**Background**
Workshops that weld frames, tanks and vehicle parts want to automate long MIG/MAG seams on work too large for a short robot. They need a floor-standing six-axis welding robot arm that arrives with its stand and carries its own wire supply. The control cabinet and the welding source stand apart. We plan 300 a year, as a mid-priced machine.

**Goals**
- Carry 6 kg at the tool, its centre of gravity up to 150 mm beyond the tool face and 100 mm off the axis.
- Reach 2 m from the column's centre to the wrist's centre, and work in to 700 mm, at the height of tables 800 to 900 mm high.
- Turn the column at least 150° either way, and roll the torch at least 180° either way.
- Reach 140°/s on the three large axes and 250°/s on the wrist axes.
- Repeat a position within ±0.1 mm.
- Hold its pose when power is cut.
- After a drive has been repaired, return to taught positions without re-teaching.
- Show from outside how much wire is left.

**Constraints**
- Carry a wire feeder (150 N) and a full spool with its hub (200 N). The spool is EN ISO 544 type S300: 300 mm across, 100 wide, bore 52.
- Accept a bought torch with collision mount and a laser seam tracker. The torch cable is 16 mm thick and brings wire, gas and current.
- Keep the arm electrically apart from the welding circuit.
- Survive spatter, fume and grinding dust.
- Have mechanical stops on the three large axes that withstand the drives' full torque.
- Run from single-phase 220 V.
- Stand within 1 m by 1 m of floor, bolted down.
- Weigh no more than 400 kg complete, without cabinet and welding source.

**Design reasoning**

**What the long reach asks of the shoulder**

The worst static case is the arm stretched level with everything on it. I lay out 195 mm from the column to the shoulder, 800 mm of lower arm, and a forearm whose line runs 220 mm above the elbow axis and 1,025 mm out to the wrist's centre. Stretched, that is 195 + 800 + √(220² + 1,025²) = 2,043 mm.

With estimated masses, the shoulder torque is 9.81 × (30 × 0.4 + 35 × 0.9 + 15 × 0.8 + 17 × 1.5 + 4 × 1.85 + 6 × 2.14), about 990 N m. The terms are lower arm, elbow, feeder, forearm, wrist and payload. The elbow sees about 270 N m.

I consider moving the elbow motor and its reducer down to the shoulder and driving through a parallel link. It would relieve J2 of some 130 N m. But working from 700 mm out to full stretch takes 152° at the elbow, and a parallelogram has dead points 180° apart. At either end the link would be 14° from one and carry four times its normal force. So the elbow motor sits on its own axis, and J3 travels 235°.

J2 gets a 110E cycloidal reducer, 111 to 1, rated 1,078 N m, and a 3 kW servo. The motor's 14.3 N m × 111 is well above that, so the reducer sets the limit. J3 gets a 40E, 105 to 1, rated 412 N m. I reject ordinary planetary gearheads: 3 arc minutes of play at J2 is 1.6 mm at the wrist. The cycloidal units also bring main bearings, so turret, lower arm and elbow bolt straight to them.

J1 lifts no weight and works only against inertia, about 170 kg m² stretched. Its peak of 2,000 N m reaches 160°/s in about a quarter of a second. The drive is a 3 to 1 gear pair into a hollow 36.75 to 1 reducer, because the harness has to rise through the middle.

**Iron below the elbow, aluminium beyond it**

The lower arm stands beside the forearm, so its load twists it. I make it a ductile iron box, 62 mm deep with 5.5 mm walls, closed but for a hand hole and the harness's ports. Its weight costs J2 only about 120 N m, while aluminium of the same walls would twist more than twice as far. Beyond the elbow the sum turns round. The forearm castings weigh about 12 kg in A356 and would weigh 32 kg in iron. That adds 290 N m at J2, which would then be overloaded.

The turret is ductile iron and the base grey iron. The J1 reducer stands on a deck 19 mm thick at its screws and 14 mm beyond, backed by a ring and eleven ribs. One rib is left out where the harness passes.

At 300 a year I sand-cast nine pieces, from the base to the wrist housing. Dies would be spread over too few parts, and sand cores give me the hollow links. The price is 3 mm of machining stock on seats and 1° of draft. Most flat parts are laser-cut, and most round ones turned.

**A torch cable inside the arm**

Outside the arm, a 16 mm cable would wind about 215 mm on to the extension over 150° of J4. I run it inside. J4 has a strain wave reducer with a 44 mm bore, lined by a stainless steel sleeve, and the wrist has a 32 mm bore right through the tool flange.

That bore keeps any motor off the J6 axis. Both 200 W wrist motors therefore lie in the forearm, about 315 and 385 mm behind the wrist. J5 is driven by one belt and a strain wave reducer let into the side of the wrist housing. J6 takes two belts, a mitre pair on the J5 axis, and a pinion on a gear round the bore, 37.8 to 1 in all. The controller has to correct J6 whenever J5 moves.

The payload at its limits hangs 306 mm from the J5 axis: 18 N m, and about 20 with the wrist's own weight, against 25 rated. About J6 it is 5.9 N m against 11. J4 has 76 N m for the same 20 and a little more, as the forearm's motors lie off its axis.

The J6 gear is two halves, turned against each other and screwed tight. I expect about 3 arc minutes of play at the flange, which is 0.05 mm at the wire tip, 57 mm off the axis.

**Welding gear and cables**

The feeder sits behind the elbow, so it pushes the wire only from there to the torch. Its 10 mm phenolic plate insulates it and carries it overhung: 150 N × 90 mm at the shelf's outer screws, where 92 by 10 mm of section is left, gives about 9 MPa. A phenolic adapter and a phenolic clamp insulate torch and tracker. The spool hangs on a steel bracket on the turret, within a clear acrylic guard. The bracket's rims are broken by 0.4 mm and the corners of its lip rounded to 6 mm, because edges left as cut could slice a hand that changes the spool.

The harness is gripped by rubber discs in the foot of the J1 sleeve, and the leads of J1 and J2 take the twist over 1.2 m, about 142° a metre at the end of travel. The arm's power and signal cables go on up inside the lower arm, loop to the elbow, and end in a junction box. The tracker's thin lead stays outside, with two turns of reserve on the forearm's far cover.

**Stops**

At J1 a 22 mm S355 pin in the turret meets a block on the base. Peak torque gives 2,000 / 0.218 = 9.2 kN. With 32 mm of lever at most, that is about 280 MPa, under the 345 MPa at which it yields. In a crash the pin is meant to bend before the castings suffer, and it can be driven out through a small hole. J2 and J3 have rubber buffers over hardened 16 mm pins. Forward, J2's buffer only cushions, and the arm's front edge then meets a rib on the turret.

**Putting it together**

The stand is welded and the base bolted on. Turret, lower arm and elbow follow, with their reducers and motors. The wrist is built on the bench, where the gear halves are set, then hung in the fork. Its trunnion, with the second mitre gear and its shim, goes in last, through the near cheek. Belts are tightened by sliding the motors, except J6's second belt, which is tightened first, by sliding the bearing seat between the two. Each axis has reamed holes in both links for a pin or gauge that sets its zero.

**Check against the brief**

One change needed before release is not yet in the model: it still lacks stops at J1 to J3 made to catch the arm from full speed.

- **Payload:** met by calculation for the torque of J3 to J6. J2 is the tightest and isn't shown: 990 of 1,078 N m leaves 8%, and it rests on estimated masses. These have to be worked out from the model; if they come out higher, J2 needs a larger reducer or a lighter arm.
- **Reach:** met, 2,043 mm out and 625 mm in. The shoulder stands 840 mm above the floor, at table height.
- **Travel:** met by the axes, ±170° at the column and ±220° at the torch. Whether the torch cable, which J4 and J6 twist together, and the tracker's outside lead stand both ends is to be tested.
- **Speed:** the gearing allows 160°/s or more on the large axes and 294°/s or more on the wrist. The three large motors then turn 2,940 to 2,975 of their 3,000 rpm, where their torque has fallen, so fast lifts at full stretch are for short bursts and not yet proven: at 140°/s J2 needs 990 × 2.44, or 2.4 kW, of its 3 kW before losses and acceleration. That has to be set against the motor's torque curve, then tested.
- **Repeatability:** to be tested.
- **Holding the pose:** every motor has a brake; holding torque is to be tested.
- **Return to taught positions:** provided for by the zero holes, to be tested.
- **Wire left:** met, seen through the guard.
- **Feeder and spool:** met at rest; the feeder's plate sees 9 MPa of the 100 or so that phenolic bears, and the spool bracket sees about 25 MPa at its screws, of 355. What starts and stops add, and fatigue at the holes, must still be calculated.
- **Torch and tracker:** met for the types drawn, about 2.4 kg of the 6 with adapter, clamp and shield; the 16 mm cable passes a 32 mm bore.
- **Insulation:** the shortest gap at the torch is 4 mm, at the adapter's screw heads. At the spool it is about 1 mm, round the nut of the conduit's fitting. To be proved by a voltage test.
- **Spatter and dust:** seals and covers are in place, to be tested. The cables that run outside, above all the tracker's lead, are the exposed spots.
- **Stops:** J1's pin holds by calculation; the castings round it, and the stops of J2 and J3, are to be tested at full torque. None is meant to withstand a full-speed crash, and J4 to J6 are limited by the controller alone. An arm that breaks through could strike someone, so before release the stops of J1 to J3 must be made, and shown by test, to catch it from full speed with 6 kg on and the arm as far out as it can go there, even if they bend. That need is missed. The energy that each stop must take has to be worked out first: at J1 the stretched arm alone brings ½ × 170 × 2.79², about 660 J, and the motor's rotor and torque add to it. From that follow each stop's travel and section, and the load on the castings behind it.
- **Supply:** all six servos are 220 V types, but together they are rated 7.3 kW, and the supply is laid out for 4.6 kVA. The power of the fast moves has to be worked out, and the controller made to keep within it. Whether a single-phase supply carries the fast moves is then to be tested.
- **Floor space:** met, 828 mm across the feet. Each has a hole for an M12 anchor, whose pull must be worked out for the buyer's floor.
- **Mass:** met on estimate, 350 kg.
- **Cost:** not costed; the parts have yet to be priced for 300 a year.

Two more compromises are mine. The tool face is not an ISO 9409-1 pattern, because a 32 mm bore would swallow the 31.5 mm locating recess of the 50 mm size, and the next size, 80 mm across, is wider than this 70 mm flange. And small pores may remain in the thin walls of the forearm and covers.

design.py (build123d, millimetres) builds the pieces and their assembly, and ends with product, the parts list, where each made piece names the folder of its shop programs. Its other words: bodies: what moves as one, the first standing still; joins: how the copies of a body hold; joints: a tree, each at 0 in the pose drawn; couples: gears, screws, belts and cables; cables: drawn only; order: each copy with the way it comes from, and how far; show: about six seconds of the product at work; stands: false if it is held, hung or bolted down; mounted: what a wall, door or bench holds; yearly: how many are made in a year; spec: the ratings, loads, sizes and flows of such a product; drives: what moves each axis; tools: tool points with their payload; unit: two parts of one bought reducer or screw. Part 1 of 6:

FILE: design.py
"""Six-axis arc welding robot, 6 kg, 2 m reach, with stand, wire spool, feeder, torch and seam tracker."""

import math
from collections import namedtuple
from functools import cache

from build123d import *


# ---------------------------------------------------------------- axes and pose
STAND_H = 320
SHOULDER_X, SHOULDER_Z = 195, 520  # J2 ahead of J1, and above the feet
ARM_L, ELBOW_RISE, FOREARM_L = 800, 220, 1025  # J2 to J3, J3 to the J4 line, and on to the wrist centre
BASE_TURN, ARM_LEAN, FOREARM_DIP = -35, 13.8, 12.2

UP, DOWN, FAR, NEAR, REAR, FRONT = Rot(0, 0, 0), Rot(180, 0, 0), Rot(-90, 0, 0), Rot(90, 0, 0), Rot(0, 90, 0), Rot(0, -90, 0)
TURRET = Pos(0, 0, STAND_H)
BASE = TURRET * Rot(0, 0, BASE_TURN)
ARM = TURRET * Pos(-SHOULDER_X, 0, SHOULDER_Z) * Rot(0, ARM_LEAN, 0)
ELBOW = ARM * Pos(0, 0, ARM_L) * Rot(0, -ARM_LEAN - FOREARM_DIP, 0)
FOREARM = ELBOW * Pos(-FOREARM_L, 0, ELBOW_RISE)
WRIST = FOREARM * Rot(0, FOREARM_DIP, 0)

# ---------------------------------------------------------------- shop sizes
STOCK = 3  # machining allowance on castings
DRAFT = 1
FIT = 0.04  # a spigot is this much under its seat
PRESS, SLIP = 0.02, 0.03  # a turning bearing ring is pressed on; a thin standing one slips in, with retaining compound
SEAL_PRESS = 0.3  # a rubber seal or cap is this much over its seat
CORD, GLAND_W, GLAND_DEPTH = 2.5, 3.6, 1.9  # face O-rings: squeezed 24 %, groove filled 72 %
KEY_W, KEY_L, KEY_IN_SHAFT, KEY_IN_HUB = 3, 10, 1.8, 1.4  # DIN 6885 A
LEAD = 0.5  # lead-in chamfer
EDGE_BREAK = 0.4  # on cut edges that a hand meets
O_RING_LEAD = 1.3, 3.5  # 20 degree lead-in for an O-ring on a spigot: across, along
PITCH = {3: 0.5, 4: 0.7, 5: 0.8, 6: 1, 8: 1.25, 10: 1.5, 12: 1.75, 16: 2}
CLEAR = {3: 3.4, 4: 4.5, 5: 5.5, 6: 6.6, 8: 9, 10: 11, 12: 13.5, 16: 18}
HEAD = {3: (5.5, 2.5), 4: (7, 3), 5: (8.5, 4), 6: (10, 5), 8: (13, 6), 10: (16, 8), 12: (18, 10), 16: (24, 14)}  # ISO 4762: head, key

# Machined features. The frame's z points out of the metal, toward the tool.
Holes = namedtuple("Holes", "frame points d depth pitch through reamed", defaults=(False,))  # the frame lies in the entry face; pitch 0: no thread
Seat = namedtuple("Seat", "frame d depth inner lead lead_l", defaults=(0, LEAD, 0))  # inner: the cored hole in its floor, 0 if cut from the solid; lead_l: 0 for 45 degrees
Flat = namedtuple("Flat", "frame width length depth", defaults=(STOCK + 1,))  # a faced rectangle, with the cutter's corners
Gland = namedtuple("Gland", "frame d")  # the groove of a face O-ring of bore d
Keyway = namedtuple("Keyway", "frame")
Slot = namedtuple("Slot", "frame width length depth")  # with round ends, along the frame's x


def tapped(frame, points, m, depth, through=False, pitch=None):
    return Holes(frame, tuple(points), m, depth, pitch or PITCH[m], through)


def drilled(frame, points, d, depth, through=True):
    return Holes(frame, tuple(points), d, depth, 0, through)


def reamed(frame, points, d, depth, through=False):
    """H7, for a dowel or a mastering pin."""
    return Holes(frame, tuple(points), d, depth, 0, through, True)


def grease_ports(frame, points, depth, through=True):
    """For taper plugs DIN 906 M10 x 1. Each cycloidal reducer has a port on either side, so that new grease drives the old through it."""
    return tapped(frame, points, 10, depth, through, 1)


def polar(radius, angle):
    return radius * math.cos(math.radians(angle)), radius * math.sin(math.radians(angle))


def turned_by(angle, x, y):
    cos, sin = polar(1, angle)
    return x * cos - y * sin, x * sin + y * cos


def bolt_circle(pcd, count, start=0):
    return [polar(pcd / 2, start + 360 * k / count) for k in range(count)]


def corners(width, length, x=0, y=0):
    return [(x + i * width / 2, y + k * length / 2) for i, k in ((1, 1), (-1, 1), (-1, -1), (1, -1))]


def mirrored(points):
    """The same places, seen from the other side."""
    return [(x, -y, *radius) for x, y, *radius in points]


def level(frame, z):
    return frame * Pos(0, 0, z)


def under(frame, z):
    return frame * Pos(0, 0, z) * DOWN


# ---------------------------------------------------------------- bought drives
# IEC-style servo flanges: 180 (spigot 114.3, circle 200), 130 (110, 145), 60 (50, 70)
Servo = namedtuple("Servo", "name frame flange spigot pilot pcd m shaft reach key body cap_d cap_l notch grams")
J1_SERVO = Servo("AC servo motor 130 frame 2 kW 220 V, 7.7 N m to 2500 rpm, 3000 at most, 24 V brake, absolute encoder, thermal protector", 130, 12, 110, 6, 145, 8, 22, 55, 6, 215, 76, 48, 23, 10000)
J2_SERVO = Servo("AC servo motor 180 frame 3 kW 220 V, 14.3 N m to 2000 rpm, 3000 at most, 24 V brake, absolute encoder, thermal protector", 180, 18, 114.3, 3, 200, 12, 35, 65, 10, 132, 76, 60, 33, 17000)
J3_SERVO = Servo("AC servo motor 130 frame 1.5 kW 220 V, 6 N m to 2500 rpm, 3000 at most, 24 V brake, absolute encoder, thermal protector", 130, 12, 110, 6, 145, 8, 22, 55, 6, 132, 76, 38, 23, 7500)
J4_SERVO = Servo("AC servo motor 60 frame 400 W 220 V, 1.27 N m to 3000 rpm, 5000 at most, 24 V brake, absolute encoder, thermal protector", 60, 8, 50, 3, 70, 5, 14, 30, 5, 152, 56, 30, 11, 1700)
WRIST_SERVO = Servo("AC servo motor 60 frame 200 W 220 V, 0.64 N m to 3000 rpm, 5000 at most, 24 V brake, absolute encoder, thermal protector", 60, 7, 50, 3, 70, 4, 11, 30, 4, 98, 44, 24, 10, 1200)
MOTOR_GAP = 0.3  # running gap inside a bought unit
MOTOR_O_RING, CARRIER_O_RING = 120, 100  # bores

# Cycloidal reducers: the case flange seats on z = 0, the output looks up
Cycloid = namedtuple("Cycloid", "name flange_d flange_t spigot below nose out_d out_z case_pcd case_m case_n out_pcd out_m spread crank planet sun bore ratio grams")
J1_RV = Cycloid("cycloidal reducer, hollow 100C, 36.75 to 1, 980 N m", 250, 22, 200, 24, 42, 170, 48, 228, 10, 12, 136, 12, 17, 61, 20, 81, 70, 36.75, 18500)
J2_RV = Cycloid("cycloidal reducer 110E, 111 to 1, 1078 N m", 244, 24, 200, 43, 43, 160, 49, 224, 10, 12, 132, 12, 17, 44, 32, 23, 48, 111, 17400)
J3_RV = Cycloid("cycloidal reducer 40E, 105 to 1, 412 N m", 190, 18, 150, 26, 36, 124, 42, 172, 8, 12, 102, 10, 19, 34, 24, 19, 34, 105, 9300)
RV_PILOT, RV_THREAD, RV_POCKET = 4, 20, 10
J1_INPUT_D, J1_INPUT_TOP, J1_INPUT_BORE, J1_INPUT_PCD = 112, 34, 64, 98

# Strain wave units with their own crossed roller bearing, placed like the cycloidal ones
Wave = namedtuple("Wave", "name flange_d flange_t pcd m count body below out_d out_z out_pcd out_m out_n shaft bore in_pcd in_m in_n ratio grams")
J4_WAVE = Wave("through-bore strain wave gearbox 147 x 67, bore 44, ratio 50, 76 N m", 147, 11, 132, 5, 12, 115, 32, 97, 28, 72, 5, 12, 58, 44, 51, 3, 6, 50, 4200)
J5_WAVE = Wave("flat strain wave gearbox 95 x 44, ratio 50, 25 N m, driven from the output side", 95, 8, 85, 4, 8, 74, 22, 62, 22, 46, 4, 8, 26, 10, 18, 3, 3, 50, 1200)
WAVE_PILOT, J4_INPUT_END = 3, 39

# HTD 5M belts, 9 wide
Belt = namedtuple("Belt", "teeth small large")
J4_BELT, J5_BELT, J6_MOTOR_BELT, J6_WRIST_BELT = Belt(83, 22, 44), Belt(155, 20, 32), Belt(85, 15, 42), Belt(130, 14, 42)
BELT_PITCH, BELT_W, BELT_BACK, BELT_LAND, BELT_TOOTH = 5, 9, 1.1, 0.55, 1.45
PULLEY_W, PULLEY_RIM, PULLEY_LAND, GROOVE_D, GROOVE_SINK = 14, 1.5, 0.6, 3.3, 0.55

Bearing = namedtuple("Bearing", "bore od width")
WHEEL_BEARING, TUBE_BEARING, THIN_BEARING, SMALL_BEARING, ROLLER_BEARING = Bearing(80, 100, 10), Bearing(65, 85, 10), Bearing(60, 78, 10), Bearing(10, 22, 6), Bearing(60, 90, 13)
SMALL_SEAT = SMALL_BEARING.od - 0.75 * PRESS  # N7
J1_SEAL, J6_SEAL, SLEEVE_SEAL = Bearing(60, 80, 8), Bearing(70, 90, 10), Bearing(38, 52, 7)  # DIN 3760

# P-clips DIN 3016: bore, band width, thickness round the cable and at the screw, from the axis to the screw, its thread
Clip = namedtuple("Clip", "d width band leg reach m")
HARNESS_CLIP, LEAD_CLIP, TRACKER_CLIP, TRACKER_GUIDE = Clip(28, 15, 2.8, 2.2, 25, 6), Clip(23, 15, 2.8, 2.2, 22, 6), Clip(7, 9, 2, 1.6, 11, 4), Clip(10, 9, 2, 1.6, 12, 4)

# Mastering: each axis has a reamed hole in either link. Those of J1, J2, J3 and J5 take one pin, those of J4 and J6 a gauge with two pins
J2_MASTER, J3_MASTER = 15, -25  # the angles at which their holes meet; those of J1, J4 and J6 meet at zero, those of J5 with the flange down


def pitch_r(teeth):
    return teeth * BELT_PITCH / (2 * math.pi)


def belt_span(belt):
    """Distance between the pulleys, and the angle of the runs."""
    r1, r2, span = pitch_r(belt.small), pitch_r(belt.large), belt.teeth * BELT_PITCH / 2
    for _ in range(20):
        slant = math.asin((r2 - r1) / span)
        span = (belt.teeth * BELT_PITCH - r1 * (math.pi - 2 * slant) - r2 * (math.pi + 2 * slant)) / (2 * math.cos(slant))
    return span, slant


def carrier_bolts(rv):
    return [polar(rv.out_pcd / 2, group + k * rv.spread) for group in (60, 180, 300) for k in (-1, 0, 1)]


def case_bolts(rv):
    return bolt_circle(rv.case_pcd, rv.case_n, 15)


def motor_bolts(servo):
    return bolt_circle(servo.pcd, 4, 45)


# ---------------------------------------------------------------- stand
STAND_W, STAND_T, STAND_X, STAND_Y = 730, 15, 20, -42
STAND_HOLE = 240  # reaches the J1 screws from below
TUBE_W, TUBE_WALL, TUBE_R, LEG_INSET = 70, 4, 8, 6
PAD_W, PAD_T, PAD_SHIFT, ANCHOR_D, ANCHOR_AT = 140, 10, 20, 14, 45
LEG_PITCH = STAND_W - 2 * LEG_INSET - TUBE_W
LEG_L, RAIL_L = STAND_H - STAND_T - PAD_T, LEG_PITCH - TUBE_W

# ---------------------------------------------------------------- base
BASE_R, BASE_H, BASE_WALL = 200, 170, 6
DECK_LOW, DECK_TOP, J1_OUT_Z, DECK_BOSS_R, DECK_RIB = 84, 98, 104, 93, 8
DECK_RING_R, DECK_RING_LOW, DECK_RIB_LOW, DECK_RIBS = 84, 56, 16, [a for a in range(0, 360, 30) if a != 90]  # the harness runs where a rib is left out
FOOT = [(170, -68), (263, -57, 6), (287, -33, 6), (287, 33, 6), (263, 57, 6), (170, 68)]  # along and across the diagonal
FOOT_H, FOOT_BOLT, FOOT_PAIR, FOOT_RIB_H, FOOT_RIB_T, SPOT_DEPTH = 28, 256, 21, 72, 9, 2
PLUG_BOX_W, PLUG_BOX_H, PLUG_BOX_Y, PLUG_BOX_RIM = 230, 140, 285, 14
J1_STOP_R, J1_STOP_W, J1_STOP_TOP, J1_STOP_END = 218, 30, 156, 262
STOP_PIN_D, STOP_PIN_PRESS, STOP_PIN_SEAT, STOP_PIN_LOW, STOP_SLEEVE_D, STOP_SLEEVE_L = 22, 0.06, 26, 143, 30, 30  # the pin bends in a crash, and spares the castings and the reducer
J1_MASTER_R, J1_MASTER_ANGLE, MASTER_BOSS = 180, 80, 26
DOWEL_D, DOWEL_PCD, DOWEL_ANGLE, DOWEL_DEPTH, DOWEL_SLOT_L = 12, 444, 45, 16, 15  # one dowel locates the base in a hole; the other clocks it in a slot that points at the first
BASE_DOWELS, DRAIN_AT, DRAIN_RECESS = bolt_circle(DOWEL_PCD, 2, DOWEL_ANGLE), [(41, 0)], 3
SLEEVE_D, SLEEVE_BORE, SLEEVE_FLANGE, SLEEVE_T, SLEEVE_PCD, SLEEVE_TOP = 60, 52, 100, 12, 76, 262
HARNESS_CLAMP_D, HARNESS_CLAMP_T, HARNESS_SQUEEZE, CLAMP_RING_T, LINER_BORE, LINER_L, LINER_T = 60, 5, 1.5, 4, 48, 10, 5
HARNESS = {"J1 power": (10, 14, -8), "J1 encoder": (7, 18, 5), "J2 power": (12, -10, -14), "J2 encoder": (7, 3, -19), "arm power": (16, -12, 8), "arm signals": (12, 5, 15), "gas": (6, 2, -1), "earth": (4.5, -20, -4)}  # diameter, place in the sleeve
GRIP_T, GRIP_ON_CABLE, GRIP_TURNED, GRIP_CORED = 6, 0.4, 1, 1.2  # rubber clamps, and their squeeze on a cable and in a hole
PANEL_T, SOCKET_X, SOCKET_Z, SOCKET_DEPTH, BOARD_AT, EARTH_AT, GAS_AT, GAS_M, GAS_L = 4, -38, 27, 14, (60, -10), (38, 45), (76, 44), 14, 17
SOCKET_SIZE, SOCKET_CUT, SOCKET_BOLTS = (113, 43), (82, 35), (103, 32)  # bulkhead housing of size 16B
BOARD_SIZE, BOARD_T, BOARD_BOLTS, BOARD_LIFT, BOARD_PLUG_X = (66, 84), 1.6, (56, 74), 8, -24
CELLS_X, CELL_PEG = (3, 22), (6, 23.2)  # two AA holders and their pegs
J1_REDUCER = Pos(0, 0, J1_OUT_Z + J1_RV.out_z) * DOWN
PANEL = Pos(0, PLUG_BOX_Y, PLUG_BOX_H / 2) * FAR
FOOT_HOLES = [turned_by(a, FOOT_BOLT, k * FOOT_PAIR) for a in (45, 135, 225, 315) for k in (-1, 1)]
ANCHOR_BOLTS = [p for p in FOOT_HOLES if abs(p[1]) > abs(p[0])]
PANEL_BOLTS = [(k * (PLUG_BOX_W - PLUG_BOX_RIM) / 2, i * (PLUG_BOX_H - PLUG_BOX_RIM) / 2) for k in (-1, 0, 1) for i in (-1, 1)]
DECK_SEAT_Z = DECK_LOW + 1
GRIP_Z = DECK_SEAT_Z - SLEEVE_T
BASE_CUTS = {
    "sole": Flat(DOWN, 600, 600),
    "bolt face": Seat(under(UP, DECK_LOW - STOCK), 162, STOCK + 1, SLEEVE_D - 2 * STOCK, 0),
    "sleeve bore": Seat(level(UP, J1_OUT_Z - DRAIN_RECESS), SLEEVE_D, J1_OUT_Z - DRAIN_RECESS - DECK_SEAT_Z + 1, SLEEVE_D - 2 * STOCK),
    "sleeve screws": tapped(under(UP, DECK_SEAT_Z), bolt_circle(SLEEVE_PCD, 4, 45), 5, 11),
    "carrier screws": drilled(under(UP, DECK_SEAT_Z), carrier_bolts(J1_RV), CLEAR[J1_RV.out_m], J1_OUT_Z - DECK_SEAT_Z + STOCK),
    "carrier seat": Seat(level(UP, J1_OUT_Z + RV_PILOT), J1_RV.out_d, RV_PILOT, SLEEVE_D - 2 * STOCK),
    "carrier gland": Gland(level(UP, J1_OUT_Z), CARRIER_O_RING),
    "drain recess": Seat(level(UP, J1_OUT_Z), CARRIER_O_RING - 6, DRAIN_RECESS, SLEEVE_D - 2 * STOCK, 0),
    "drain": grease_ports(under(UP, DECK_SEAT_Z), DRAIN_AT, J1_OUT_Z - DRAIN_RECESS - DECK_SEAT_Z),
    "dowel hole": reamed(DOWN, mirrored(BASE_DOWELS[:1]), DOWEL_D, DOWEL_DEPTH),
    "dowel slot": Slot(Pos(*BASE_DOWELS[1]) * Rot(0, 0, DOWEL_ANGLE) * DOWN, DOWEL_D + SLIP, DOWEL_SLOT_L, DOWEL_DEPTH),
    "J1 master": reamed(level(UP, BASE_H), [polar(J1_MASTER_R, J1_MASTER_ANGLE + 90)], 8, 15),
    "sleeve gland": Seat(under(UP, DECK_SEAT_Z), SLEEVE_D + 2 * GLAND_W - 0.4, GLAND_DEPTH, SLEEVE_D - 2 * STOCK, 0),
    "earth screw": tapped(Pos(0, BASE_R + 1, 108) * FAR, [(0, 0)], 6, 12, True),
    **{f"spot face {k + 1}": Seat(Pos(*p, FOOT_H), 32, SPOT_DEPTH, 0, 0) for k, p in enumerate(ANCHOR_BOLTS)},
    "foot holes": drilled(level(UP, FOOT_H), FOOT_HOLES, CLEAR[16], FOOT_H + STOCK),
    "panel screws": tapped(PANEL, PANEL_BOLTS, 5, 11),
}
SOCKETS = [(SOCKET_X, k * SOCKET_Z) for k in (-1, 1)]
SOCKET_SCREWS = tapped(level(UP, PANEL_T), [p for at in SOCKETS for p in corners(*SOCKET_BOLTS, *at)], 4, PANEL_T, True)
BOARD_POSTS = tapped(level(UP, PANEL_T), corners(*BOARD_BOLTS, *BOARD_AT), 3, PANEL_T, True)

# ---------------------------------------------------------------- turret
SKIRT_R, SKIRT_LOW, SKIRT_TOP, DRUM_R, DRUM_TOP, DRUM_FRONT, DRUM_EDGE, TURRET_WALL = 212, 175, 206, 203, 250, -135, 14, 7
PEDESTAL_REAR, PEDESTAL_HALF, LEDGE_Z, LEDGE_FRONT, LEDGE_NEAR = -82, 128, 398, -290, -42
CHEEK_R, CHEEK_NEAR, CHEEK_FAR, CHEEK_RIM = 134, 15, 138, 10
J2_MOTOR_Y, J2_FACE_D, J2_WALL_Y, J2_SEAT_Y, J2_RING_Y = 30, 240, 45, 97, 71
SIDE_Y, SIDE_T = -80, 12
SIDE_WALL = [(-90, 240), (180, 240), (180, 335, 20), (70, 358, 120), (10, 392, 60), (-20, 425, 60), (-78, 474, 6), (-90, 474)]
SIDE_PAD_TOP, SIDE_PAD_HOLES = 330, [(-76, 314), (-12, 314), (52, 314), (-44, 276), (20, 276)]
TAIL_FRONT, TAIL_END, TAIL_HALF, TAIL_TOP, TAIL_RIM, LID_T = 180, 305, 100, 280, 12, 2
TOP_LUG, REAR_LUG = (-246, -184, 42, 66, 704), (2, 98, 128, 500, 536)
J2_STOP_ANGLE, J2_STRIKE_X, J2_STRIKE_Z, J2_STRIKE_LEAN = 146.5, -91.5, 154, 13  # forward, the buffer cushions and the lower arm's front edge strikes: at this angle, with this place and slant
FRONT_STOP_T, FRONT_STOP_H, FRONT_STOP_TOE, FRONT_STOP_NOSE, FRONT_STOP_L = 14, 32, 12, 20, 140
FRONT_STOP = Pos(-SHOULDER_X, PEDESTAL_HALF, SHOULDER_Z) * Rot(0, -J2_STOP_ANGLE, 0) * Pos(J2_STRIKE_X, 0, J2_STRIKE_Z) * Rot(0, 180 + J2_STRIKE_LEAN, 0)
LUG_HOLE, LUG_PITCH, STOP_LUG = (-216, 690), 17, [(-192, -38), (-242, -30, 12), (-242, 30, 12), (-192, 38)]
J1_MODULE, J1_WHEEL_TEETH, J1_PINION_TEETH, J1_FACE, J1_MOTOR_ANGLE, J1_MOTOR_Z = 2, 90, 30, 20, 30, 254
WHEEL_Z, WHEEL_HUB_H, WHEEL_WEB, GEAR_ROOM_TOP, PINION_ROOM_D = J1_OUT_Z + J1_RV.out_z + J1_INPUT_TOP, 42, 10, 238, 76
WHEEL_PILOT, WHEEL_BORE, PINION_L, PINION_HUB, PINION_GAP, PINION_SCREW_Z, J1_BACKLASH = 3, 64, 56, 40, 14, 15, 0.1
J1_CENTRES = J1_MODULE * (J1_WHEEL_TEETH + J1_PINION_TEETH) / 2
J1_MOTOR_AT = polar(J1_CENTRES, J1_MOTOR_ANGLE)
J1_SEAT_Z = J1_OUT_Z + J1_RV.out_z
WHEEL_HUB_D, WHEEL_BEARING_Z = WHEEL_BEARING.bore + PRESS, WHEEL_Z + WHEEL_HUB_H - WHEEL_BEARING.width
J2_AXIS = Pos(-SHOULDER_X, 0, SHOULDER_Z) * FAR
J1_PAD = Pos(*J1_MOTOR_AT, J1_MOTOR_Z)
TAIL = Pos(TAIL_END, 0, (SKIRT_LOW + TAIL_TOP) / 2) * REAR
TURRET_CLIP = Pos(222, 80, TAIL_TOP)
WALL_CLIP = Pos(SIDE_PAD_HOLES[-1][0], SIDE_Y + SIDE_T, SIDE_PAD_HOLES[-1][1] + LEAD_CLIP.reach) * FAR * Rot(0, 0, 90)  # inside the side wall, on a hole of its pad
WELDING_PLUG_AT, WELDING_PLUG_M, WELDING_PLUG_L = (0, 66), 20, 24
TAIL_BOLTS = corners(TAIL_TOP - SKIRT_LOW - TAIL_RIM - 2, 2 * TAIL_HALF - TAIL_RIM - 2)

# spool bracket: flat on the side wall, its top bent toward the spool
BRACKET = Pos(350, SIDE_Y, 685) * Rot(0, 12, 0) * NEAR
BRACKET_T, BRACKET_BEND, BRACKET_HALF, BRACKET_LIP = 8, 15, 47, 130
BRACKET_LEG = [(-47, -20, 20), (-156, -227, 80), (-151, -462, 6), (-105, -462, 6), (-63, -233, 80), (47, -20, 20)]
BRACKET_BOLTS, SPOOL_AT, GUIDE_AT = [(-118, -415), (-128, -447)], (-102, -225), (22, 78)
GUIDE_D, GUIDE_T, GUIDE_BORE, GUIDE_BOLTS = 110, 5, 16, [(-40, 0), (10, 36), (10, -36)]
GUARD_R, GUARD_T, GUARD_W, GUARD_FROM, GUARD_ARC = 170, 3, 104, 82, 300
SPOOL_D, SPOOL_W, SPOOL_BORE, SPOOL_CORE, SPOOL_GAP, COIL_D, SPOOL_PIN = 300, 100, 52, 150, 9, 282, 44.5  # EN ISO 544 spool S300
SPOOL = BRACKET * Pos(*SPOOL_AT, BRACKET_T)
GUIDE = BRACKET * Pos(GUIDE_AT[0], BRACKET_BEND + BRACKET_T, GUIDE_AT[1]) * FAR
TURRET_CUTS = {
    "J1 flange face": Flat(under(UP, J1_SEAT_Z), 290, 290),
    "J1 seat": Seat(under(UP, J1_SEAT_Z), J1_RV.spigot, J1_RV.below + 4, J1_RV.spigot - 2 * STOCK, *O_RING_LEAD),
    "wheel bearing seat": Seat(under(UP, WHEEL_BEARING_Z - 2), WHEEL_BEARING.od + SLIP, WHEEL_BEARING.width + 3, 70),
    "J1 case screws": tapped(under(UP, J1_SEAT_Z), case_bolts(J1_RV), J1_RV.case_m, 21),
    "stop pin seat": Seat(under(Pos(-J1_STOP_R, 0), SKIRT_LOW), STOP_PIN_D, STOP_PIN_SEAT),
    "stop pin push hole": drilled(under(UP, SKIRT_LOW + STOP_PIN_SEAT), [(-J1_STOP_R, 0)], 6, SKIRT_TOP - SKIRT_LOW - STOP_PIN_SEAT),  # to drive a bent pin out
    "J1 master": reamed(under(UP, SKIRT_LOW), [polar(J1_MASTER_R, -J1_MASTER_ANGLE)], 8, DRUM_TOP - SKIRT_LOW, True),
    "J1 motor face": Flat(Pos(J1_MOTOR_AT[0] - 5, J1_MOTOR_AT[1], J1_MOTOR_Z), 156, 150),
    "seal face": Seat(level(UP, J1_MOTOR_Z + STOCK), 104, STOCK, 70, 0),
    "J1 motor seat": Seat(J1_PAD, J1_SERVO.spigot, J1_SERVO.pilot + 1, PINION_ROOM_D),
    "seal seat": Seat(level(UP, J1_MOTOR_Z), J1_SEAL.od, J1_SEAL.width, 70),
    "J1 motor screws": tapped(J1_PAD, motor_bolts(J1_SERVO), J1_SERVO.m, 15),
    "J1 motor gland": Gland(J1_PAD, MOTOR_O_RING),
    "J1 grease ports": grease_ports(level(UP, DRUM_TOP), [(-30, 78), (52, -50)], DRUM_TOP - GEAR_ROOM_TOP),
    "clip screw": tapped(TURRET_CLIP, [(HARNESS_CLIP.reach, 0)], HARNESS_CLIP.m, 7, True),
    "J2 flange seat": Seat(level(J2_AXIS, J2_SEAT_Y + STOCK), J2_RV.flange_d + 2, STOCK, J2_RV.spigot - 2 * STOCK, 0),
    "J2 seat": Seat(level(J2_AXIS, J2_SEAT_Y), J2_RV.spigot, J2_SEAT_Y - J2_RING_Y + 1, J2_RV.spigot - 2 * STOCK, *O_RING_LEAD),
    "J2 case screws": tapped(level(J2_AXIS, J2_SEAT_Y), case_bolts(J2_RV), J2_RV.case_m, 19),
    "J2 motor face": Seat(under(J2_AXIS, J2_MOTOR_Y - STOCK), J2_FACE_D, STOCK, J2_SERVO.spigot - 2 * STOCK, 0),
    "J2 motor seat": Seat(under(J2_AXIS, J2_MOTOR_Y), J2_SERVO.spigot, J2_WALL_Y - J2_MOTOR_Y + 1, J2_SERVO.spigot - 2 * STOCK),
    "J2 motor screws": tapped(under(J2_AXIS, J2_MOTOR_Y), motor_bolts(J2_SERVO), J2_SERVO.m, 15),
    "J2 motor gland": Gland(under(J2_AXIS, J2_MOTOR_Y), MOTOR_O_RING),
    "J2 grease port": grease_ports(Pos(CHEEK_R - SHOULDER_X, (J2_WALL_Y + J2_RING_Y) / 2, SHOULDER_Z) * REAR, [(0, 0)], CHEEK_RIM + 1),
    "J2 master": reamed(level(NEAR, -TOP_LUG[2]), [LUG_HOLE], 8, TOP_LUG[3] - TOP_LUG[2], True),
    "lug holes": tapped(level(NEAR, -TOP_LUG[2]), [(LUG_HOLE[0] + k * LUG_PITCH, LUG_HOLE[1]) for k in (-1, 1)], 5, 10),
    "pad holes": tapped(Pos(0, SIDE_Y, 0) * NEAR, SIDE_PAD_HOLES, 6, SIDE_T, True),
    "bracket screws": tapped(BRACKET, BRACKET_BOLTS, 8, SIDE_T, True),
    "fixture holes": drilled(level(UP, TAIL_TOP), [(-100, 152), (-40, 165), (60, 160), (255, -60)], 9, TAIL_TOP - SKIRT_LOW),
    "tail screws": tapped(TAIL, TAIL_BOLTS, 5, 10),
}

# ---------------------------------------------------------------- lower arm
# height, front edge, rear edge, near face
ARM_ROWS = [(40, -119, 120, 144), (134, -96, 116, 144), (228, -78, 117, 140), (321, -66, 120, 132), (415, -59, 119, 124), (509, -57, 114, 118), (602, -58, 105, 114), (696, -65, 94, 114), (790, -82, 87, 114)]
ARM_T, ARM_WALL, ARM_EDGE, ARM_PARTING = 62, 5.5, 9, 160
Hub = namedtuple("Hub", "z r near far floor boss rv")
ARM_HUBS = Hub(0, 130, 142, 210, 153, 165, J2_RV), Hub(ARM_L, 93, 112, 180, 122, 133, J3_RV)
HUB_WALL, HUB_RIB, HUB_RIBS, HUB_PORT_D = 8, 7, 6, 36  # the ring of each hub closes the beam, but for the harness's port
BUFFER_W, BUFFER_L, BUFFER_H, BUFFER_PITCH, BUFFER_FLOOR = 22, 52, 35, 32, 20
BUFFER_PIN_D, BUFFER_PIN_L, BUFFER_PIN_SEAT, BUFFER_BORE = 16, 55, 24, 15.6  # a hardened pin inside each buffer takes the blow
BUFFERS = Pos(-16, 137, 194) * NEAR, Pos(-10, 109, 667) * NEAR
STRIKE_GUSSET = [(2, 2), (38, 2), (2, 30)]  # from the beam's front edge and near face
ELBOW_LUG_HOLE = -3, -122  # from the J3 axis
ARM_WINDOW, ARM_WINDOW_Z = (46, 96), 415  # core print and cable hand hole
ARM_CLIPS = [Pos(x, hub.boss, hub.z + z) * FAR * Rot(0, 0, 180) for hub, (x, z) in zip(ARM_HUBS, ((-30, 50), (-15, -42)))]
MASTER_PADS = [Pos(x, y, hub.z + z) * NEAR for y, hub, (x, z) in zip((137, 113), ARM_HUBS, (turned_by(J2_MASTER, LUG_HOLE[0] + SHOULDER_X, LUG_HOLE[1] - SHOULDER_Z), turned_by(-J3_MASTER, *ELBOW_LUG_HOLE)))]
ARM_EARTH = Pos(40, ARM_HUBS[0].boss, -15) * FAR * Rot(0, 0, 180)
ARM_CUTS = {"earth screw": tapped(ARM_EARTH, [(0, 0)], 6, 10)}
for n, hub, clip in zip(("J2", "J3"), ARM_HUBS, ARM_CLIPS):
    axis = Pos(0, 0, hub.z) * FAR
    ARM_CUTS |= {
        f"{n} face": Flat(under(axis, hub.near), 2 * hub.r + 12, 2 * hub.r + 12),
        f"{n} seat": Seat(under(axis, hub.near), hub.rv.out_d, RV_PILOT),
        f"{n} bolt face": Seat(level(axis, hub.boss + STOCK), hub.rv.out_pcd + 34, STOCK, 0, 0),
        f"{n} screws": drilled(level(axis, hub.boss), carrier_bolts(hub.rv), CLEAR[hub.rv.out_m], hub.boss - hub.near - RV_PILOT),
        f"{n} grease port": grease_ports(level(axis, hub.boss), [(0, 0)], hub.boss - hub.near - RV_PILOT),
        f"{n} clip screw": tapped(clip, [(HARNESS_CLIP.reach, 0)], HARNESS_CLIP.m, 10),
    }
for n, frame, pad in zip(("J2", "J3"), BUFFERS, MASTER_PADS):
    ARM_CUTS |= {
        f"{n} fixture hole": drilled(frame, [(0, 0)], 8, ARM_T + 12),
        f"{n} buffer screws": tapped(frame, [(0, k * BUFFER_PITCH / 2) for k in (-1, 1)], 6, 12),
        f"{n} buffer pin": reamed(frame, [(0, 0)], BUFFER_PIN_D, BUFFER_PIN_SEAT),
        f"{n} drill's point": Seat(level(frame, -BUFFER_PIN_SEAT), 8, 3, 0, BUFFER_PIN_D / 2 - 4, 2.4),
        f"{n} master": reamed(pad, [(0, 0)], 8, 12),
    }

# ---------------------------------------------------------------- elbow
BOSS_R, BOSS_NEAR, BOSS_RIM, J3_MOTOR_Y, J3_WALL_Y, J3_SEAT_Y = 102, 18, 10, 26, 47, 74
BARREL_R, BARREL_WALL, BARREL_FRONT, BARREL_END = 85, 7, -310, -84
J4_SEAT_X, J4_WALL_X, J4_MOTOR_X, BELT_FLOOR_X, J4_BELT_X = -297, -281, -126, -116, -100
CASE_NEAR, CASE_HALF, REAR_PLATE_T = -168, 46, 4
NECK = [(-286, 150), (-252, 96, 40), (-146, 18, 200), (-74, -62), (84, 40), (41, 82, 10), (41, 98), (-90, 98), (-90, 150)]
NECK_POCKET = [(-240, 132, 8), (-232, 98, 20), (-158, 44, 10), (-112, 48, 10), (-96, 76, 10), (-102, 132, 8)]
NECK_T, NECK_WEB = 66, 10
GUSSET, GUSSET_Y = [(-214, 92), (-204, 66, 6), (-168, 40, 6), (-112, 34, 6), (-106, 92)], -32
JUNCTION, JUNCTION_Y, JUNCTION_FLOOR = (-268, -100, 82, 172), -92, -8
SHELF, SHELF_Z, SHELF_T = (-100, 42, -55, 50), 103, 13
UP_STOP_X, UP_STOP_TOP, UP_STOP_LEAN = 48, 135, 20  # the upper stop of J3 leans as the buffer's side does, so that the pin meets it and not a screw
HARNESS_PORT, PORT_D, PORT_LIP, PORT_STEP, PORT_CLAMP_T = (-205, 112), 40, 33, 4, 8  # each rubber clamp is pulled against a lip
LEAD_PORT, LEAD_PORT_D, LEAD_PORT_LIP, JUNCTION_WALL, SERVO_LEAD_D = (-128, -62), 24, 20, 7, 9
PORT_CABLES, J3_LEADS = {"arm power": (16, 0, -7.5), "arm signals": (12, 0, 9), "tracker": (7, 12, 2)}, [(9, 0, 4), (6, 0, -6)]  # diameter, place in the clamp
PORT_CLAMP, LEAD_CLAMP = Pos(HARNESS_PORT[0], PORT_STEP - PORT_CLAMP_T, HARNESS_PORT[1]) * FAR, Pos(*LEAD_PORT, JUNCTION[2] + 3)
PLUG_BLOCK_Y, PLUG_BLOCK_SIZE, PLUG_BLOCK_T, PLUG_BLOCK_BOLTS = -54, (130, 56), 18, [(-57, -17), (31, -17)]
PLUG_BLOCK = Pos(-181, PLUG_BLOCK_Y, 125) * NEAR
FINS, FIN_W, FIN_H = [(-208, -168), (-142, -96)], 36, 9
J4_AXIS = Pos(0, 0, ELBOW_RISE) * REAR
J4_MOTOR_Y = -belt_span(J4_BELT)[0]
J4_MOTOR = Pos(J4_MOTOR_X, J4_MOTOR_Y, ELBOW_RISE) * REAR
NUT_PLATE_W, NUT_PLATE_T, NUT_PLATE_BORE, JACK_Y = 64, 8, 44, -76
REAR_BOLTS = [polar(77, a) for a in (0, 60, 120, 180)] + [(k * 38, y) for k in (-1, 1) for y in (-76, -160)]
GASKET_T, GASKET_SET = 3, 2  # closed-cell foam under the junction plate, free and fitted
JUNCTION_RIM = Pos((JUNCTION[0] + JUNCTION[1]) / 2, JUNCTION_Y, (JUNCTION[2] + JUNCTION[3]) / 2) * NEAR
JUNCTION_PLATE = level(JUNCTION_RIM, GASKET_SET)
JUNCTION_SIZE = JUNCTION[1] - JUNCTION[0] - 4, JUNCTION[3] - JUNCTION[2] - 4
JUNCTION_BOLTS, JUNCTION_OUTLETS = corners(JUNCTION_SIZE[0] - 10, JUNCTION_SIZE[1] - 10), [(48, 14), (-48, 22)]
CableGland = namedtuple("CableGland", "m across height elbow cables")  # EN 62444; elbow: how far its outlet is turned forward; cables: diameter and place in the insert
WRIST_GLAND, J4_GLAND, GLAND_THREAD = CableGland(32, 36, 26, 0, [(SERVO_LEAD_D, -3.5, -5), (SERVO_LEAD_D, -3.5, 5), (6, 6, 0)]), CableGland(20, 24, 18, 26, [(SERVO_LEAD_D, 0, 0)]), 10
SHELF_BOLTS = corners(44, 66, 6, -6)
J4_SLEEVE_D, J4_SLEEVE_WALL, J4_SLEEVE_L, J4_SLEEVE_SEAT, J4_SLEEVE_LIP = 42, 2, 252, 9, 37  # a lip covers either end of the tube
BUSH_D, BUSH_FLANGE, BUSH_T, BUSH_PCD, BUSH_L = 50, 70, 4, 61, 10
TUBE_BORE, TUBE_FLOOR, TUBE_PILOT, TUBE_FACE = 58, 6, 3, 12
J3_PORT = Pos(BOSS_R, J3_WALL_Y - 7, 0) * REAR
ELBOW_CUTS = {
    "front face": Flat(under(J4_AXIS, BARREL_FRONT), 190, 190),
    "J4 flange seat": Seat(under(J4_AXIS, BARREL_FRONT), J4_WAVE.flange_d + 1, J4_SEAT_X - BARREL_FRONT, J4_WAVE.body - 2 * STOCK),
    "J4 seat": Seat(under(J4_AXIS, J4_SEAT_X), J4_WAVE.body, J4_WALL_X - J4_SEAT_X + 1, J4_WAVE.body - 2 * STOCK),
    "J4 case screws": tapped(under(J4_AXIS, J4_SEAT_X), bolt_circle(J4_WAVE.pcd, J4_WAVE.count), J4_WAVE.m, 11),
    "rear face": Flat(level(J4_AXIS, BARREL_END) * Pos(0, -42), 190, 274),
    "tube bearing seat": Seat(level(J4_AXIS, BELT_FLOOR_X), TUBE_BEARING.od + SLIP, TUBE_BEARING.width + 3, TUBE_BEARING.od - 8),
    "J4 motor hole": Seat(level(J4_MOTOR, BELT_FLOOR_X - J4_MOTOR_X), J4_SERVO.spigot + 6, BELT_FLOOR_X - J4_MOTOR_X + 1, J4_SERVO.spigot, 0),
    "J4 motor holes": drilled(level(J4_MOTOR, BELT_FLOOR_X - J4_MOTOR_X), motor_bolts(J4_SERVO), 9, BELT_FLOOR_X - J4_MOTOR_X),
    "rear screws": tapped(level(J4_AXIS, BARREL_END), REAR_BOLTS, 4, 10),
    "J3 flange face": Seat(level(FAR, J3_SEAT_Y + STOCK), 2 * BOSS_R + 4, STOCK, J3_RV.spigot - 2 * STOCK, 0),
    "J3 seat": Seat(level(FAR, J3_SEAT_Y), J3_RV.spigot, J3_SEAT_Y - J3_WALL_Y, J3_SERVO.spigot - 2 * STOCK, *O_RING_LEAD),
    "J3 case screws": tapped(level(FAR, J3_SEAT_Y), case_bolts(J3_RV), J3_RV.case_m, 19),
    "J3 motor face": Seat(under(FAR, J3_MOTOR_Y - STOCK), 172, STOCK, J3_SERVO.spigot - 2 * STOCK, 0),
    "J3 motor seat": Seat(under(FAR, J3_MOTOR_Y), J3_SERVO.spigot, J3_WALL_Y - J3_MOTOR_Y + 1, J3_SERVO.spigot - 2 * STOCK),
    "J3 motor screws": tapped(under(FAR, J3_MOTOR_Y), motor_bolts(J3_SERVO), J3_SERVO.m, 15),  # blind: the grease lies behind
    "J3 motor gland": Gland(under(FAR, J3_MOTOR_Y), MOTOR_O_RING),
    "J4 motor face": Flat(Pos(J4_MOTOR_X - 14, JUNCTION_Y - 0.5, ELBOW_RISE) * NEAR, 28, 94, JUNCTION_Y - CASE_NEAR),
    "J3 master": reamed(level(NEAR, -22), [ELBOW_LUG_HOLE], 8, 22, True),
    "J4 master": reamed(Pos(BARREL_FRONT + 7, BARREL_R, ELBOW_RISE) * FAR, [(0, 0)], 5, 7),
    "J3 grease way": drilled(J3_PORT, [(0, 0)], 9, BOSS_R - J3_SERVO.spigot / 2 + STOCK),
    "J3 grease port": grease_ports(J3_PORT, [(0, 0)], 12, False),
    "junction screws": tapped(JUNCTION_RIM, JUNCTION_BOLTS, 4, 10),
    "plug block screws": tapped(PLUG_BLOCK, PLUG_BLOCK_BOLTS, 4, 10),
    "shelf screws": tapped(level(UP, SHELF_Z), SHELF_BOLTS, 6, 12),
}
FEEDER_PLATE, FEEDER_PLATE_T = (-76, 208, -55, 50), 10
FEEDER = Pos(118, 0, SHELF_Z + FEEDER_PLATE_T)
FEEDER_BOLTS, FEEDER_H = corners(84, 44, 0, 8), ELBOW_RISE - SHELF_Z - FEEDER_PLATE_T
VALVE, VALVE_BOLTS, VALVE_PORT, VALVE_PORT_Z = Pos(-50, -30, SHELF_Z + FEEDER_PLATE_T), [(-19, 0), (19, 0)], 27, 19

# ---------------------------------------------------------------- extension and forearm
FLANGE_FRONT, FLANGE_END, FLANGE_R, FLANGE_BORE, FLANGE_PILOT = 437, 467, 77, 60, 100
EXTENSION_R, EXTENSION_WALL, BELL_R, BELL_FROM, BELL_BEAD, EXTENSION_WEB = 74, 6, 83, 178, 206, 12
EXTENSION_L = FOREARM_L + BARREL_FRONT - 1.5 - FLANGE_END
EXTENSION_SEAT = FOREARM_L + J4_SEAT_X - J4_WAVE.out_z - FLANGE_END
EXTENSION_BORE, EXTENSION_RING, EXTENSION_RECESS = 88, 22, 146
FLANGE_BOLTS = [polar(62, side + k * 33) for side in (0, 180) for k in (-1, 0, 1)]
FLANGE_DOWEL = [polar(62, 90)]
CHEEK_D, FORK_HALF, SIDE_HALF, BAY_WALL, BAY_FLOOR, NEAR_FLOOR, PIVOT_FLOOR = 128, 69, 92, 7, 76, 68, 84
SIDE_LINE = [(0, 56.6), (62, 61, 120), (250, 106, 100), (392, 106, 12), (460, 80, 8), (458, 12, 8), (250, 11, 100), (72, -31, 60), (21, -58)]
COVER_BOLTS = [(24, 53), (264, 100), (452, 74), (451, 19), (280, 17), (52, -35), (-54, -21)]
COVER_H, COVER_LIP, COVER_WALL, COVER_SLOPE, COVER_BOSS = 25, 5, 4, (2, 11), 6
COVER_BACKING, COVER_RELIEF = 9, 1.5  # radius of a cover's bosses behind the scallops; so far from the near cover's rim they are as slim as the forearm's, to clear the J6 motor's belt
BOX_FRONT, BOX_FLOOR, BOX_WALL = 205, 17, 6
KEEL = [(165, -22), (250, -20, 300), (330, -24, 300), (FLANGE_FRONT + 4, -44)]
KEEL_PLAN = [(165, -56), (247, -56), (307, -72), (FLANGE_FRONT + 4, -72), (FLANGE_FRONT + 4, 72), (165, 72)]
FAR_SKIRT = [(40, -34), (110, -25, 400), (170, -22), (170, 20), (40, 20)]
PLATE_T, PLATE_WALL, MOTOR_Z, IDLER_Z, MOTOR_WINDOW, IDLER_WINDOW, PLATE_SLIDE = 5, 8, 56, 58, (68, 64), 38, 4
PLATE_LINE = [(-48, -31, 4), (28, -32, 4), (48, -10, 4), (48, 10, 4), (28, 32, 4), (-48, 31, 4)]
PLATE_BOLTS = [(40.5, 0), (-40.5, 23), (-40.5, -23)]
IDLER_X = math.sqrt(belt_span(J6_WRIST_BELT)[0] ** 2 - IDLER_Z ** 2)
J6_MOTOR_X = IDLER_X + math.sqrt(belt_span(J6_MOTOR_BELT)[0] ** 2 - (IDLER_Z - MOTOR_Z) ** 2)
J5_MOTOR_X = math.sqrt(belt_span(J5_BELT)[0] ** 2 - MOTOR_Z ** 2)
FAR_PAD, NEAR_PAD, PLATE_PAD_D = BAY_FLOOR + 1, NEAR_FLOOR + 1, 16  # each plate lies on three milled pads
J5_MOTOR, J6_MOTOR = Pos(J5_MOTOR_X, FAR_PAD, MOTOR_Z) * FAR, Pos(J6_MOTOR_X, -NEAR_PAD, MOTOR_Z) * NEAR
WRIST_MOTORS = (J5_MOTOR, Rot(0, 0, 180)), (J6_MOTOR, Rot(0, 0, 90))  # turned so that their leads point up and forward
IDLER = Pos(IDLER_X, -NEAR_PAD, IDLER_Z) * NEAR * Rot(0, 0, 180)
J5_BELT_Y, J6_MOTOR_BELT_Y, J6_WRIST_BELT_Y = 99, -87, -102
SEAT_BOSS_D, SEAT_BOSS_L, SHAFT_COLLAR, SHOULDER_D = 30, 22, 13, 18
J5_SEAT_D, J5_SEAT_FLANGE, J5_SEAT_T, J5_SEAT_PCD, J5_SEAT_BORE, J5_OUT_Y = 76, 100, 6, 88, 30, 66
TRUNNION_END, TRUNNION_LIP, TRUNNION_BEARING = 91, 66, 74
ACCESS_D, PUSH_HOLE_D, HAND_HOLE = 16, 16, (218, 264, -82, -30)  # the hand hole, under the far cover, reaches the motors' plugs
LEAD_HOLES, LEAD_HOLE_D, LEAD_HOLE_LIP, LEAD_CLAMP_Z = [(238, -24), (238, 38)], 34, 28, BOX_FLOOR + 3  # a socket passes the lip
LEAD_PLUG_SIZE, LEAD_PLUG_L, LEAD_PLUG_Z, J5_MASTER_R = (10, 26), 26, 28, 45
TRACKER_CLIPS = (TRACKER_GUIDE, Pos(20, -12, COVER_H) * Rot(0, 0, 90)), (TRACKER_CLIP, Pos(340, -45, COVER_H) * Rot(0, 0, -90))  # on the far cover
FLANGE = level(REAR, FLANGE_END)
PLATE_PADS = {name: [Seat(level(frame, STOCK) * Pos(*at), PLATE_PAD_D + 4, STOCK, 0, 0) for at in PLATE_BOLTS] for name, frame in (("J5 plate", J5_MOTOR), ("J6 plate", J6_MOTOR), ("idler", IDLER))}

FOREARM_CUTS = {
    "flange face": Flat(FLANGE, 176, 176),
    "flange seat": Seat(FLANGE, FLANGE_PILOT, RV_PILOT, FLANGE_BORE),
    "flange screws": drilled(FLANGE, FLANGE_BOLTS, CLEAR[8], FLANGE_END - FLANGE_FRONT),
    "flange dowel": reamed(FLANGE, FLANGE_DOWEL, 6, 9),
    **{f"{name} pad {k + 1}": pad for name, pads in PLATE_PADS.items() for k, pad in enumerate(pads)},
    "J5 master": reamed(level(NEAR, PIVOT_FLOOR), [(0, -J5_MASTER_R)], 5, PIVOT_FLOOR - FORK_HALF, True),
    "near rim": Flat(level(NEAR, SIDE_HALF) * Pos(198, 21), 550, 196),
    "near cheek": Seat(level(NEAR, PIVOT_FLOOR + STOCK), 104, STOCK, 70, 0),
    "trunnion seat": Seat(level(NEAR, PIVOT_FLOOR), THIN_BEARING.od + SLIP, THIN_BEARING.width + 0.5, 70),
    "near cover screws": tapped(level(NEAR, SIDE_HALF), COVER_BOLTS, 4, 9),
    "J6 plate screws": tapped(J6_MOTOR, PLATE_BOLTS, 4, PLATE_WALL + 1, True),
    "idler screws": tapped(IDLER, PLATE_BOLTS, 4, PLATE_WALL + 3),
    "far rim": Flat(level(FAR, SIDE_HALF) * Pos(198, -21), 550, 196),
    "far cheek": Seat(level(FAR, PIVOT_FLOOR + STOCK), 104, STOCK, J5_SEAT_D - 2 * STOCK, 0),
    "J5 seat": Seat(level(FAR, PIVOT_FLOOR), J5_SEAT_D, PIVOT_FLOOR - FORK_HALF + 1, J5_SEAT_D - 2 * STOCK),
    "J5 seat screws": tapped(level(FAR, PIVOT_FLOOR), bolt_circle(J5_SEAT_PCD, 6), 4, 10),
    "far cover screws": tapped(level(FAR, SIDE_HALF), mirrored(COVER_BOLTS), 4, 9),
    "J5 plate screws": tapped(J5_MOTOR, PLATE_BOLTS, 4, PLATE_WALL + 1, True),
    "access holes": drilled(level(FRONT, -BOX_FRONT), FLANGE_BOLTS[:3], ACCESS_D, BOX_WALL),
}

# ---------------------------------------------------------------- wrist, with the flange toward -z
DRUM_D, DRUM_HIGH, DRUM_LOW, RING_LOW, TOOL_Z = 118, -68, -98, -131, -139
J6_MODULE, J6_GEAR_TEETH, J6_PINION_TEETH, J6_SHIFT, J6_FACE, J6_GEAR_Z = 1, 72, 16, 0.3, 10, -95
J6_BACKLASH, J6_SPLIT, J6_SET = 0.02, 0.1, 0.015  # the gear is two halves, each turned this far against a flank of the pinion before they are screwed tight
PINION_Y = -J6_MODULE * (J6_GEAR_TEETH + J6_PINION_TEETH) / 2
LEG_D, EAR_D, EAR_Y, FAR_EAR_D, FAR_EAR_Y, CABLE_BORE = 48, 66, -66, 98, 16, 32
J5_FLANGE_Y = J5_OUT_Y - J5_WAVE.out_z
MITRE_MODULE, MITRE_TEETH, MITRE_FACE, MITRE_BACK, MITRE_HUB, MITRE_ROOM = 1.5, 20, 6, 27, 20, 36
MITRE_SHIM, MITRE_THIN, MITRE_END = 0.5, 0.008, 12  # a lapped pair, set by shims; how much each flank is thinned; the shafts end this far from the apex
ROLLER_TOP, GEAR_ROOM_Z, GEAR_ROOM_D, LOW_BEARING_Z = -96, -82, 78, -80
RING_PCD, RING_SCREWS, RING_SINK, RING_NOTCH, RING_SHOULDER, GEAR_PCD, TOOL_BORE = 106, 8, 11, 10, 82, 50, 40
TOOL_SPIGOT, TOOL_RECESS, TOOL_PCD, TOOL_LIP, RECESS_Z = 55, 45, 62, 4, -135  # tool flange: 55 h7 outside, 45 H7 inside, six M4 10 deep
SLEEVE_COLLAR_T = 2  # the wrist sleeve's collar lies on the floor of the recess, and leaves the rest to a tool's spigot
RING_GAP, RING_O_RING, RING_CORD = 0.3, 96, 2  # the ring stands off, so that its screws clamp the bearing; an O-ring in its face closes the gap
RING_GROOVE_R, RING_LOBE_R, RING_BLEND_R, RING_GROOVE_W, RING_GROOVE_DEPTH = 48, 12.5, 7, 2.7, 1.3  # the O-ring's groove goes round the bearing and the pinion's pocket
TRUNNION_BOLTS = [polar(24.5, a) for a in (30, 150, 210, 330)]
PINION_AXIS = Pos(0, PINION_Y, 0)
WRIST_CUTS = {
    "ring face": Flat(under(UP, DRUM_LOW), 150, 160),
    "roller seat": Seat(under(UP, DRUM_LOW), ROLLER_BEARING.od, ROLLER_TOP - DRUM_LOW),
    "gear room": Seat(under(UP, ROLLER_TOP), GEAR_ROOM_D, GEAR_ROOM_Z - ROLLER_TOP, 0, 0),
    "seal seat": Seat(under(UP, GEAR_ROOM_Z), SLEEVE_SEAL.od, SLEEVE_SEAL.width),
    "cable bore": Seat(under(UP, GEAR_ROOM_Z + SLEEVE_SEAL.width), SLEEVE_SEAL.bore + 1, DRUM_HIGH - GEAR_ROOM_Z - SLEEVE_SEAL.width + 1, 0, 0),
    "grease ports": grease_ports(level(UP, DRUM_HIGH), bolt_circle(66, 2), DRUM_HIGH - GEAR_ROOM_Z),
    "J5 master": reamed(level(NEAR, LEG_D / 2 - 3 - PINION_Y), [(0, -J5_MASTER_R)], 5, 7),
    "low bearing seat": Seat(under(PINION_AXIS, DRUM_LOW), SMALL_SEAT, LOW_BEARING_Z + SMALL_BEARING.width - DRUM_LOW, 0, 0),
    "shaft way": drilled(under(PINION_AXIS, DRUM_LOW), [(0, 0)], SHOULDER_D, -DRUM_LOW - MITRE_BACK, False),
    "ring screws": tapped(under(UP, DRUM_LOW), bolt_circle(RING_PCD, RING_SCREWS, 22.5), 4, 10),
    "mitre room": Seat(level(PINION_AXIS, EAR_D / 2 + 1), MITRE_ROOM, EAR_D / 2 + 1 + MITRE_BACK),
    "high bearing seat": Seat(level(PINION_AXIS, -MITRE_BACK), SMALL_SEAT, SMALL_BEARING.width),
    "trunnion face": Seat(level(NEAR, -EAR_Y + STOCK), EAR_D + 6, STOCK, 0, 0),
    "trunnion seat": Seat(level(NEAR, -EAR_Y), MITRE_ROOM, PINION_Y - EAR_Y),
    "trunnion screws": tapped(level(NEAR, -EAR_Y), TRUNNION_BOLTS, 4, 10),
    "J5 flange face": Seat(level(FAR, J5_FLANGE_Y + STOCK), FAR_EAR_D + 6, STOCK, 0, 0),
    "J5 seat": Seat(level(FAR, J5_FLANGE_Y), J5_WAVE.body, J5_WAVE.below + 1),
    "J5 case screws": tapped(level(FAR, J5_FLANGE_Y), bolt_circle(J5_WAVE.pcd, J5_WAVE.count), J5_WAVE.m, 10),
}

# ---------------------------------------------------------------- torch and tracker
ADAPTER_D, ADAPTER_T, MOUNT_PCD, MOUNT_L = 92, 17, 68, 53
ADAPTER_SINK, MOUNT_SINK = 8, 3  # the flange's screws lie deep in the insulating adapter, 4 from the torch
MOUNT_Z = TOOL_Z - ADAPTER_T
NECK_D, NECK_TOP, NECK_BEND_Z, NECK_BEND_R, NECK_ANGLE, NECK_RUN, NOZZLE_D, NOZZLE_L = 16, -300, -348, 60, 22, 38, 23, 84
CLAMP_Z, CLAMP_W, CLAMP_H, CLAMP_T, CLAMP_GAP, CLAMP_BOLTS = -333, 42, 28, 16, 0.5, (30, 16)
TRACKER = Pos(-36, 0, -360) * Rot(0, -24, 0)  # the tracker's lower corner on the clamp's slanted face
TRACKER_LINE, TRACKER_T = [(0, 0), (0, 72), (-5, 72), (-5, 110), (-84, 110), (-84, 92), (-100, 92), (-100, 0)], 40
BLADE, BLADE_T, BLADE_ROOT = (-42, 72), 8, (10, 40)
TRACKER_BOLTS, SHIELD_BOLTS, SHIELD_SIZE, SHIELD_T = (49, 64), (-16, -32), (142, 34), 2


# ================================================================ features
def outline(points, frame=UP):
    """A sketch through the corners; a third number rounds that corner."""
    clockwise = sum(a[0] * b[1] - a[1] * b[0] for a, b in zip(points, points[1:] + points[:1])) < 0
    with BuildSketch(Plane(frame)) as sketch:
        Polygon(*[p[:2] for p in points[::-1 if clockwise else 1]], align=None)
        for x, y, *radius in points:
            if radius:
                fillet(sketch.vertices().sort_by_distance((x, y, 0))[0], radius[0])
    return sketch.sketch


def set_in(points, inset):
    """The corners of a clockwise outline, moved inward."""
    moved = []
    for before, (x, y, *radius), after in zip(points[-1:] + points[:-1], points, points[1:] + points[:1]):
        come, go = Vector(x - before[0], y - before[1]).normalized(), Vector(after[0] - x, after[1] - y).normalized()
        shift = (come + go) * inset / (1 + come.dot(go))
        moved.append((x + shift.Y, y - shift.X, *[max(r + math.copysign(inset, come.cross(go).Z), 2) for r in radius]))
    return moved


def rectangle(x0, x1, y0, y1, radius=0):
    return [p + (radius,) * bool(radius) for p in ((x0, y0), (x1, y0), (x1, y1), (x0, y1))]


def centred(width, length, radius=0):
    return rectangle(-width / 2, width / 2, -length / 2, length / 2, radius)


def prism(points, frame, start, end, taper=0, mode=Mode.ADD):
    """Extrudes the corners along the frame's z."""
    extrude(outline(points, level(frame, start)), end - start, taper=taper, mode=mode)


def turned(profile, frame=UP, mode=Mode.ADD):
    """Revolves the corners (radius, z) about the frame's z."""
    revolve(outline(profile, frame * NEAR), Axis(frame), mode=mode)


def rod(d, start, end, frame=UP, mode=Mode.ADD):
    with Locations(level(frame, (start + end) / 2)):
        Cylinder(d / 2, abs(end - start), mode=mode)


def block(x0, x1, y0, y1, z0, z1, mode=Mode.ADD):
    with Locations(((x0 + x1) / 2, (y0 + y1) / 2, (z0 + z1) / 2)):
        Box(abs(x1 - x0), abs(y1 - y0), abs(z1 - z0), mode=mode)


def bores(points, d, start, end, frame=UP, mode=Mode.SUBTRACT):
    with Locations(*[frame * Pos(x, y, (start + end) / 2) for x, y in points]):
        Cylinder(d / 2, abs(end - start), mode=mode)


def tap_drill(holes):
    return round((holes.d - holes.pitch) * 20 + 0.01) / 20


def key_outline(frame):
    with BuildSketch(Plane(frame)) as sketch:
        SlotOverall(KEY_L, KEY_W)
    return sketch.sketch


def slot_outline(slot):
    with BuildSketch(Plane(slot.frame)) as sketch:
        SlotOverall(slot.length, slot.width)
    return sketch.sketch


def machine(*cuts):
    """Takes faces, seats and holes off the part."""
    for cut in cuts:
        if isinstance(cut, Flat):
            prism(centred(cut.width, cut.length, 10.5), cut.frame, 0, cut.depth, mode=Mode.SUBTRACT)
        elif isinstance(cut, Seat):
            r = cut.d / 2
            mouth = [(r, -(cut.lead_l or cut.lead)), (r + cut.lead, 0)] if cut.lead else [(r, 0)]
            turned([(0, -cut.depth), (r, -cut.depth), *mouth, (0, 0)], cut.frame, Mode.SUBTRACT)
        elif isinstance(cut, Gland):
            r = (cut.d + CORD) / 2
            turned(rectangle(r - GLAND_W / 2, r + GLAND_W / 2, -GLAND_DEPTH, 0), cut.frame, Mode.SUBTRACT)
        elif isinstance(cut, Keyway):
            extrude(key_outline(cut.frame), -KEY_IN_SHAFT, mode=Mode.SUBTRACT)
        elif isinstance(cut, Slot):
            extrude(slot_outline(cut), -cut.depth, mode=Mode.SUBTRACT)
        else:
            bores(cut.points, cut.d, 0, -cut.depth - 0.3 * cut.through, cut.frame)
            if cut.pitch and not cut.through:
                bores(cut.points, tap_drill(cut), 0, -cut.depth - 2 * cut.pitch, cut.frame)


def gear_outline(module, teeth, shift=0, backlash=0):
    """An involute wheel at 20 degrees, with a tooth on +x."""
    pitch, pressure = module * teeth / 2, math.radians(20)
    base, tip, root = pitch * math.cos(pressure), pitch + module * (1 + shift), pitch - module * (1.25 - shift)
    involute = lambda a: math.tan(a) - a
    thick = (math.pi / 2 + 2 * shift * math.tan(pressure) - backlash / module) / teeth + involute(pressure)
    half = lambda r: math.degrees(thick - involute(math.acos(min(base / r, 1))))
    step, low = 360 / teeth, max(base, root)
    with BuildLine() as tooth:
        for side in (-1, 1):
            ThreePointArc(*[polar(r, side * half(r)) for r in (low, (low + tip) / 2, tip)])
            if low > root:
                Line(*[polar(r, side * half(low)) for r in (root, low)])
        ThreePointArc(polar(tip, -half(tip)), polar(tip, 0), polar(tip, half(tip)))
        ThreePointArc(polar(root, half(low)), polar(root, step / 2), polar(root, step - half(low)))
    return Face(Wire([edge.rotate(Axis.Z, k * step) for k in range(teeth) for edge in tooth.edges()]))


def groove_places(teeth):
    return bolt_circle(2 * (pitch_r(teeth) - PULLEY_LAND - GROOVE_SINK), teeth)
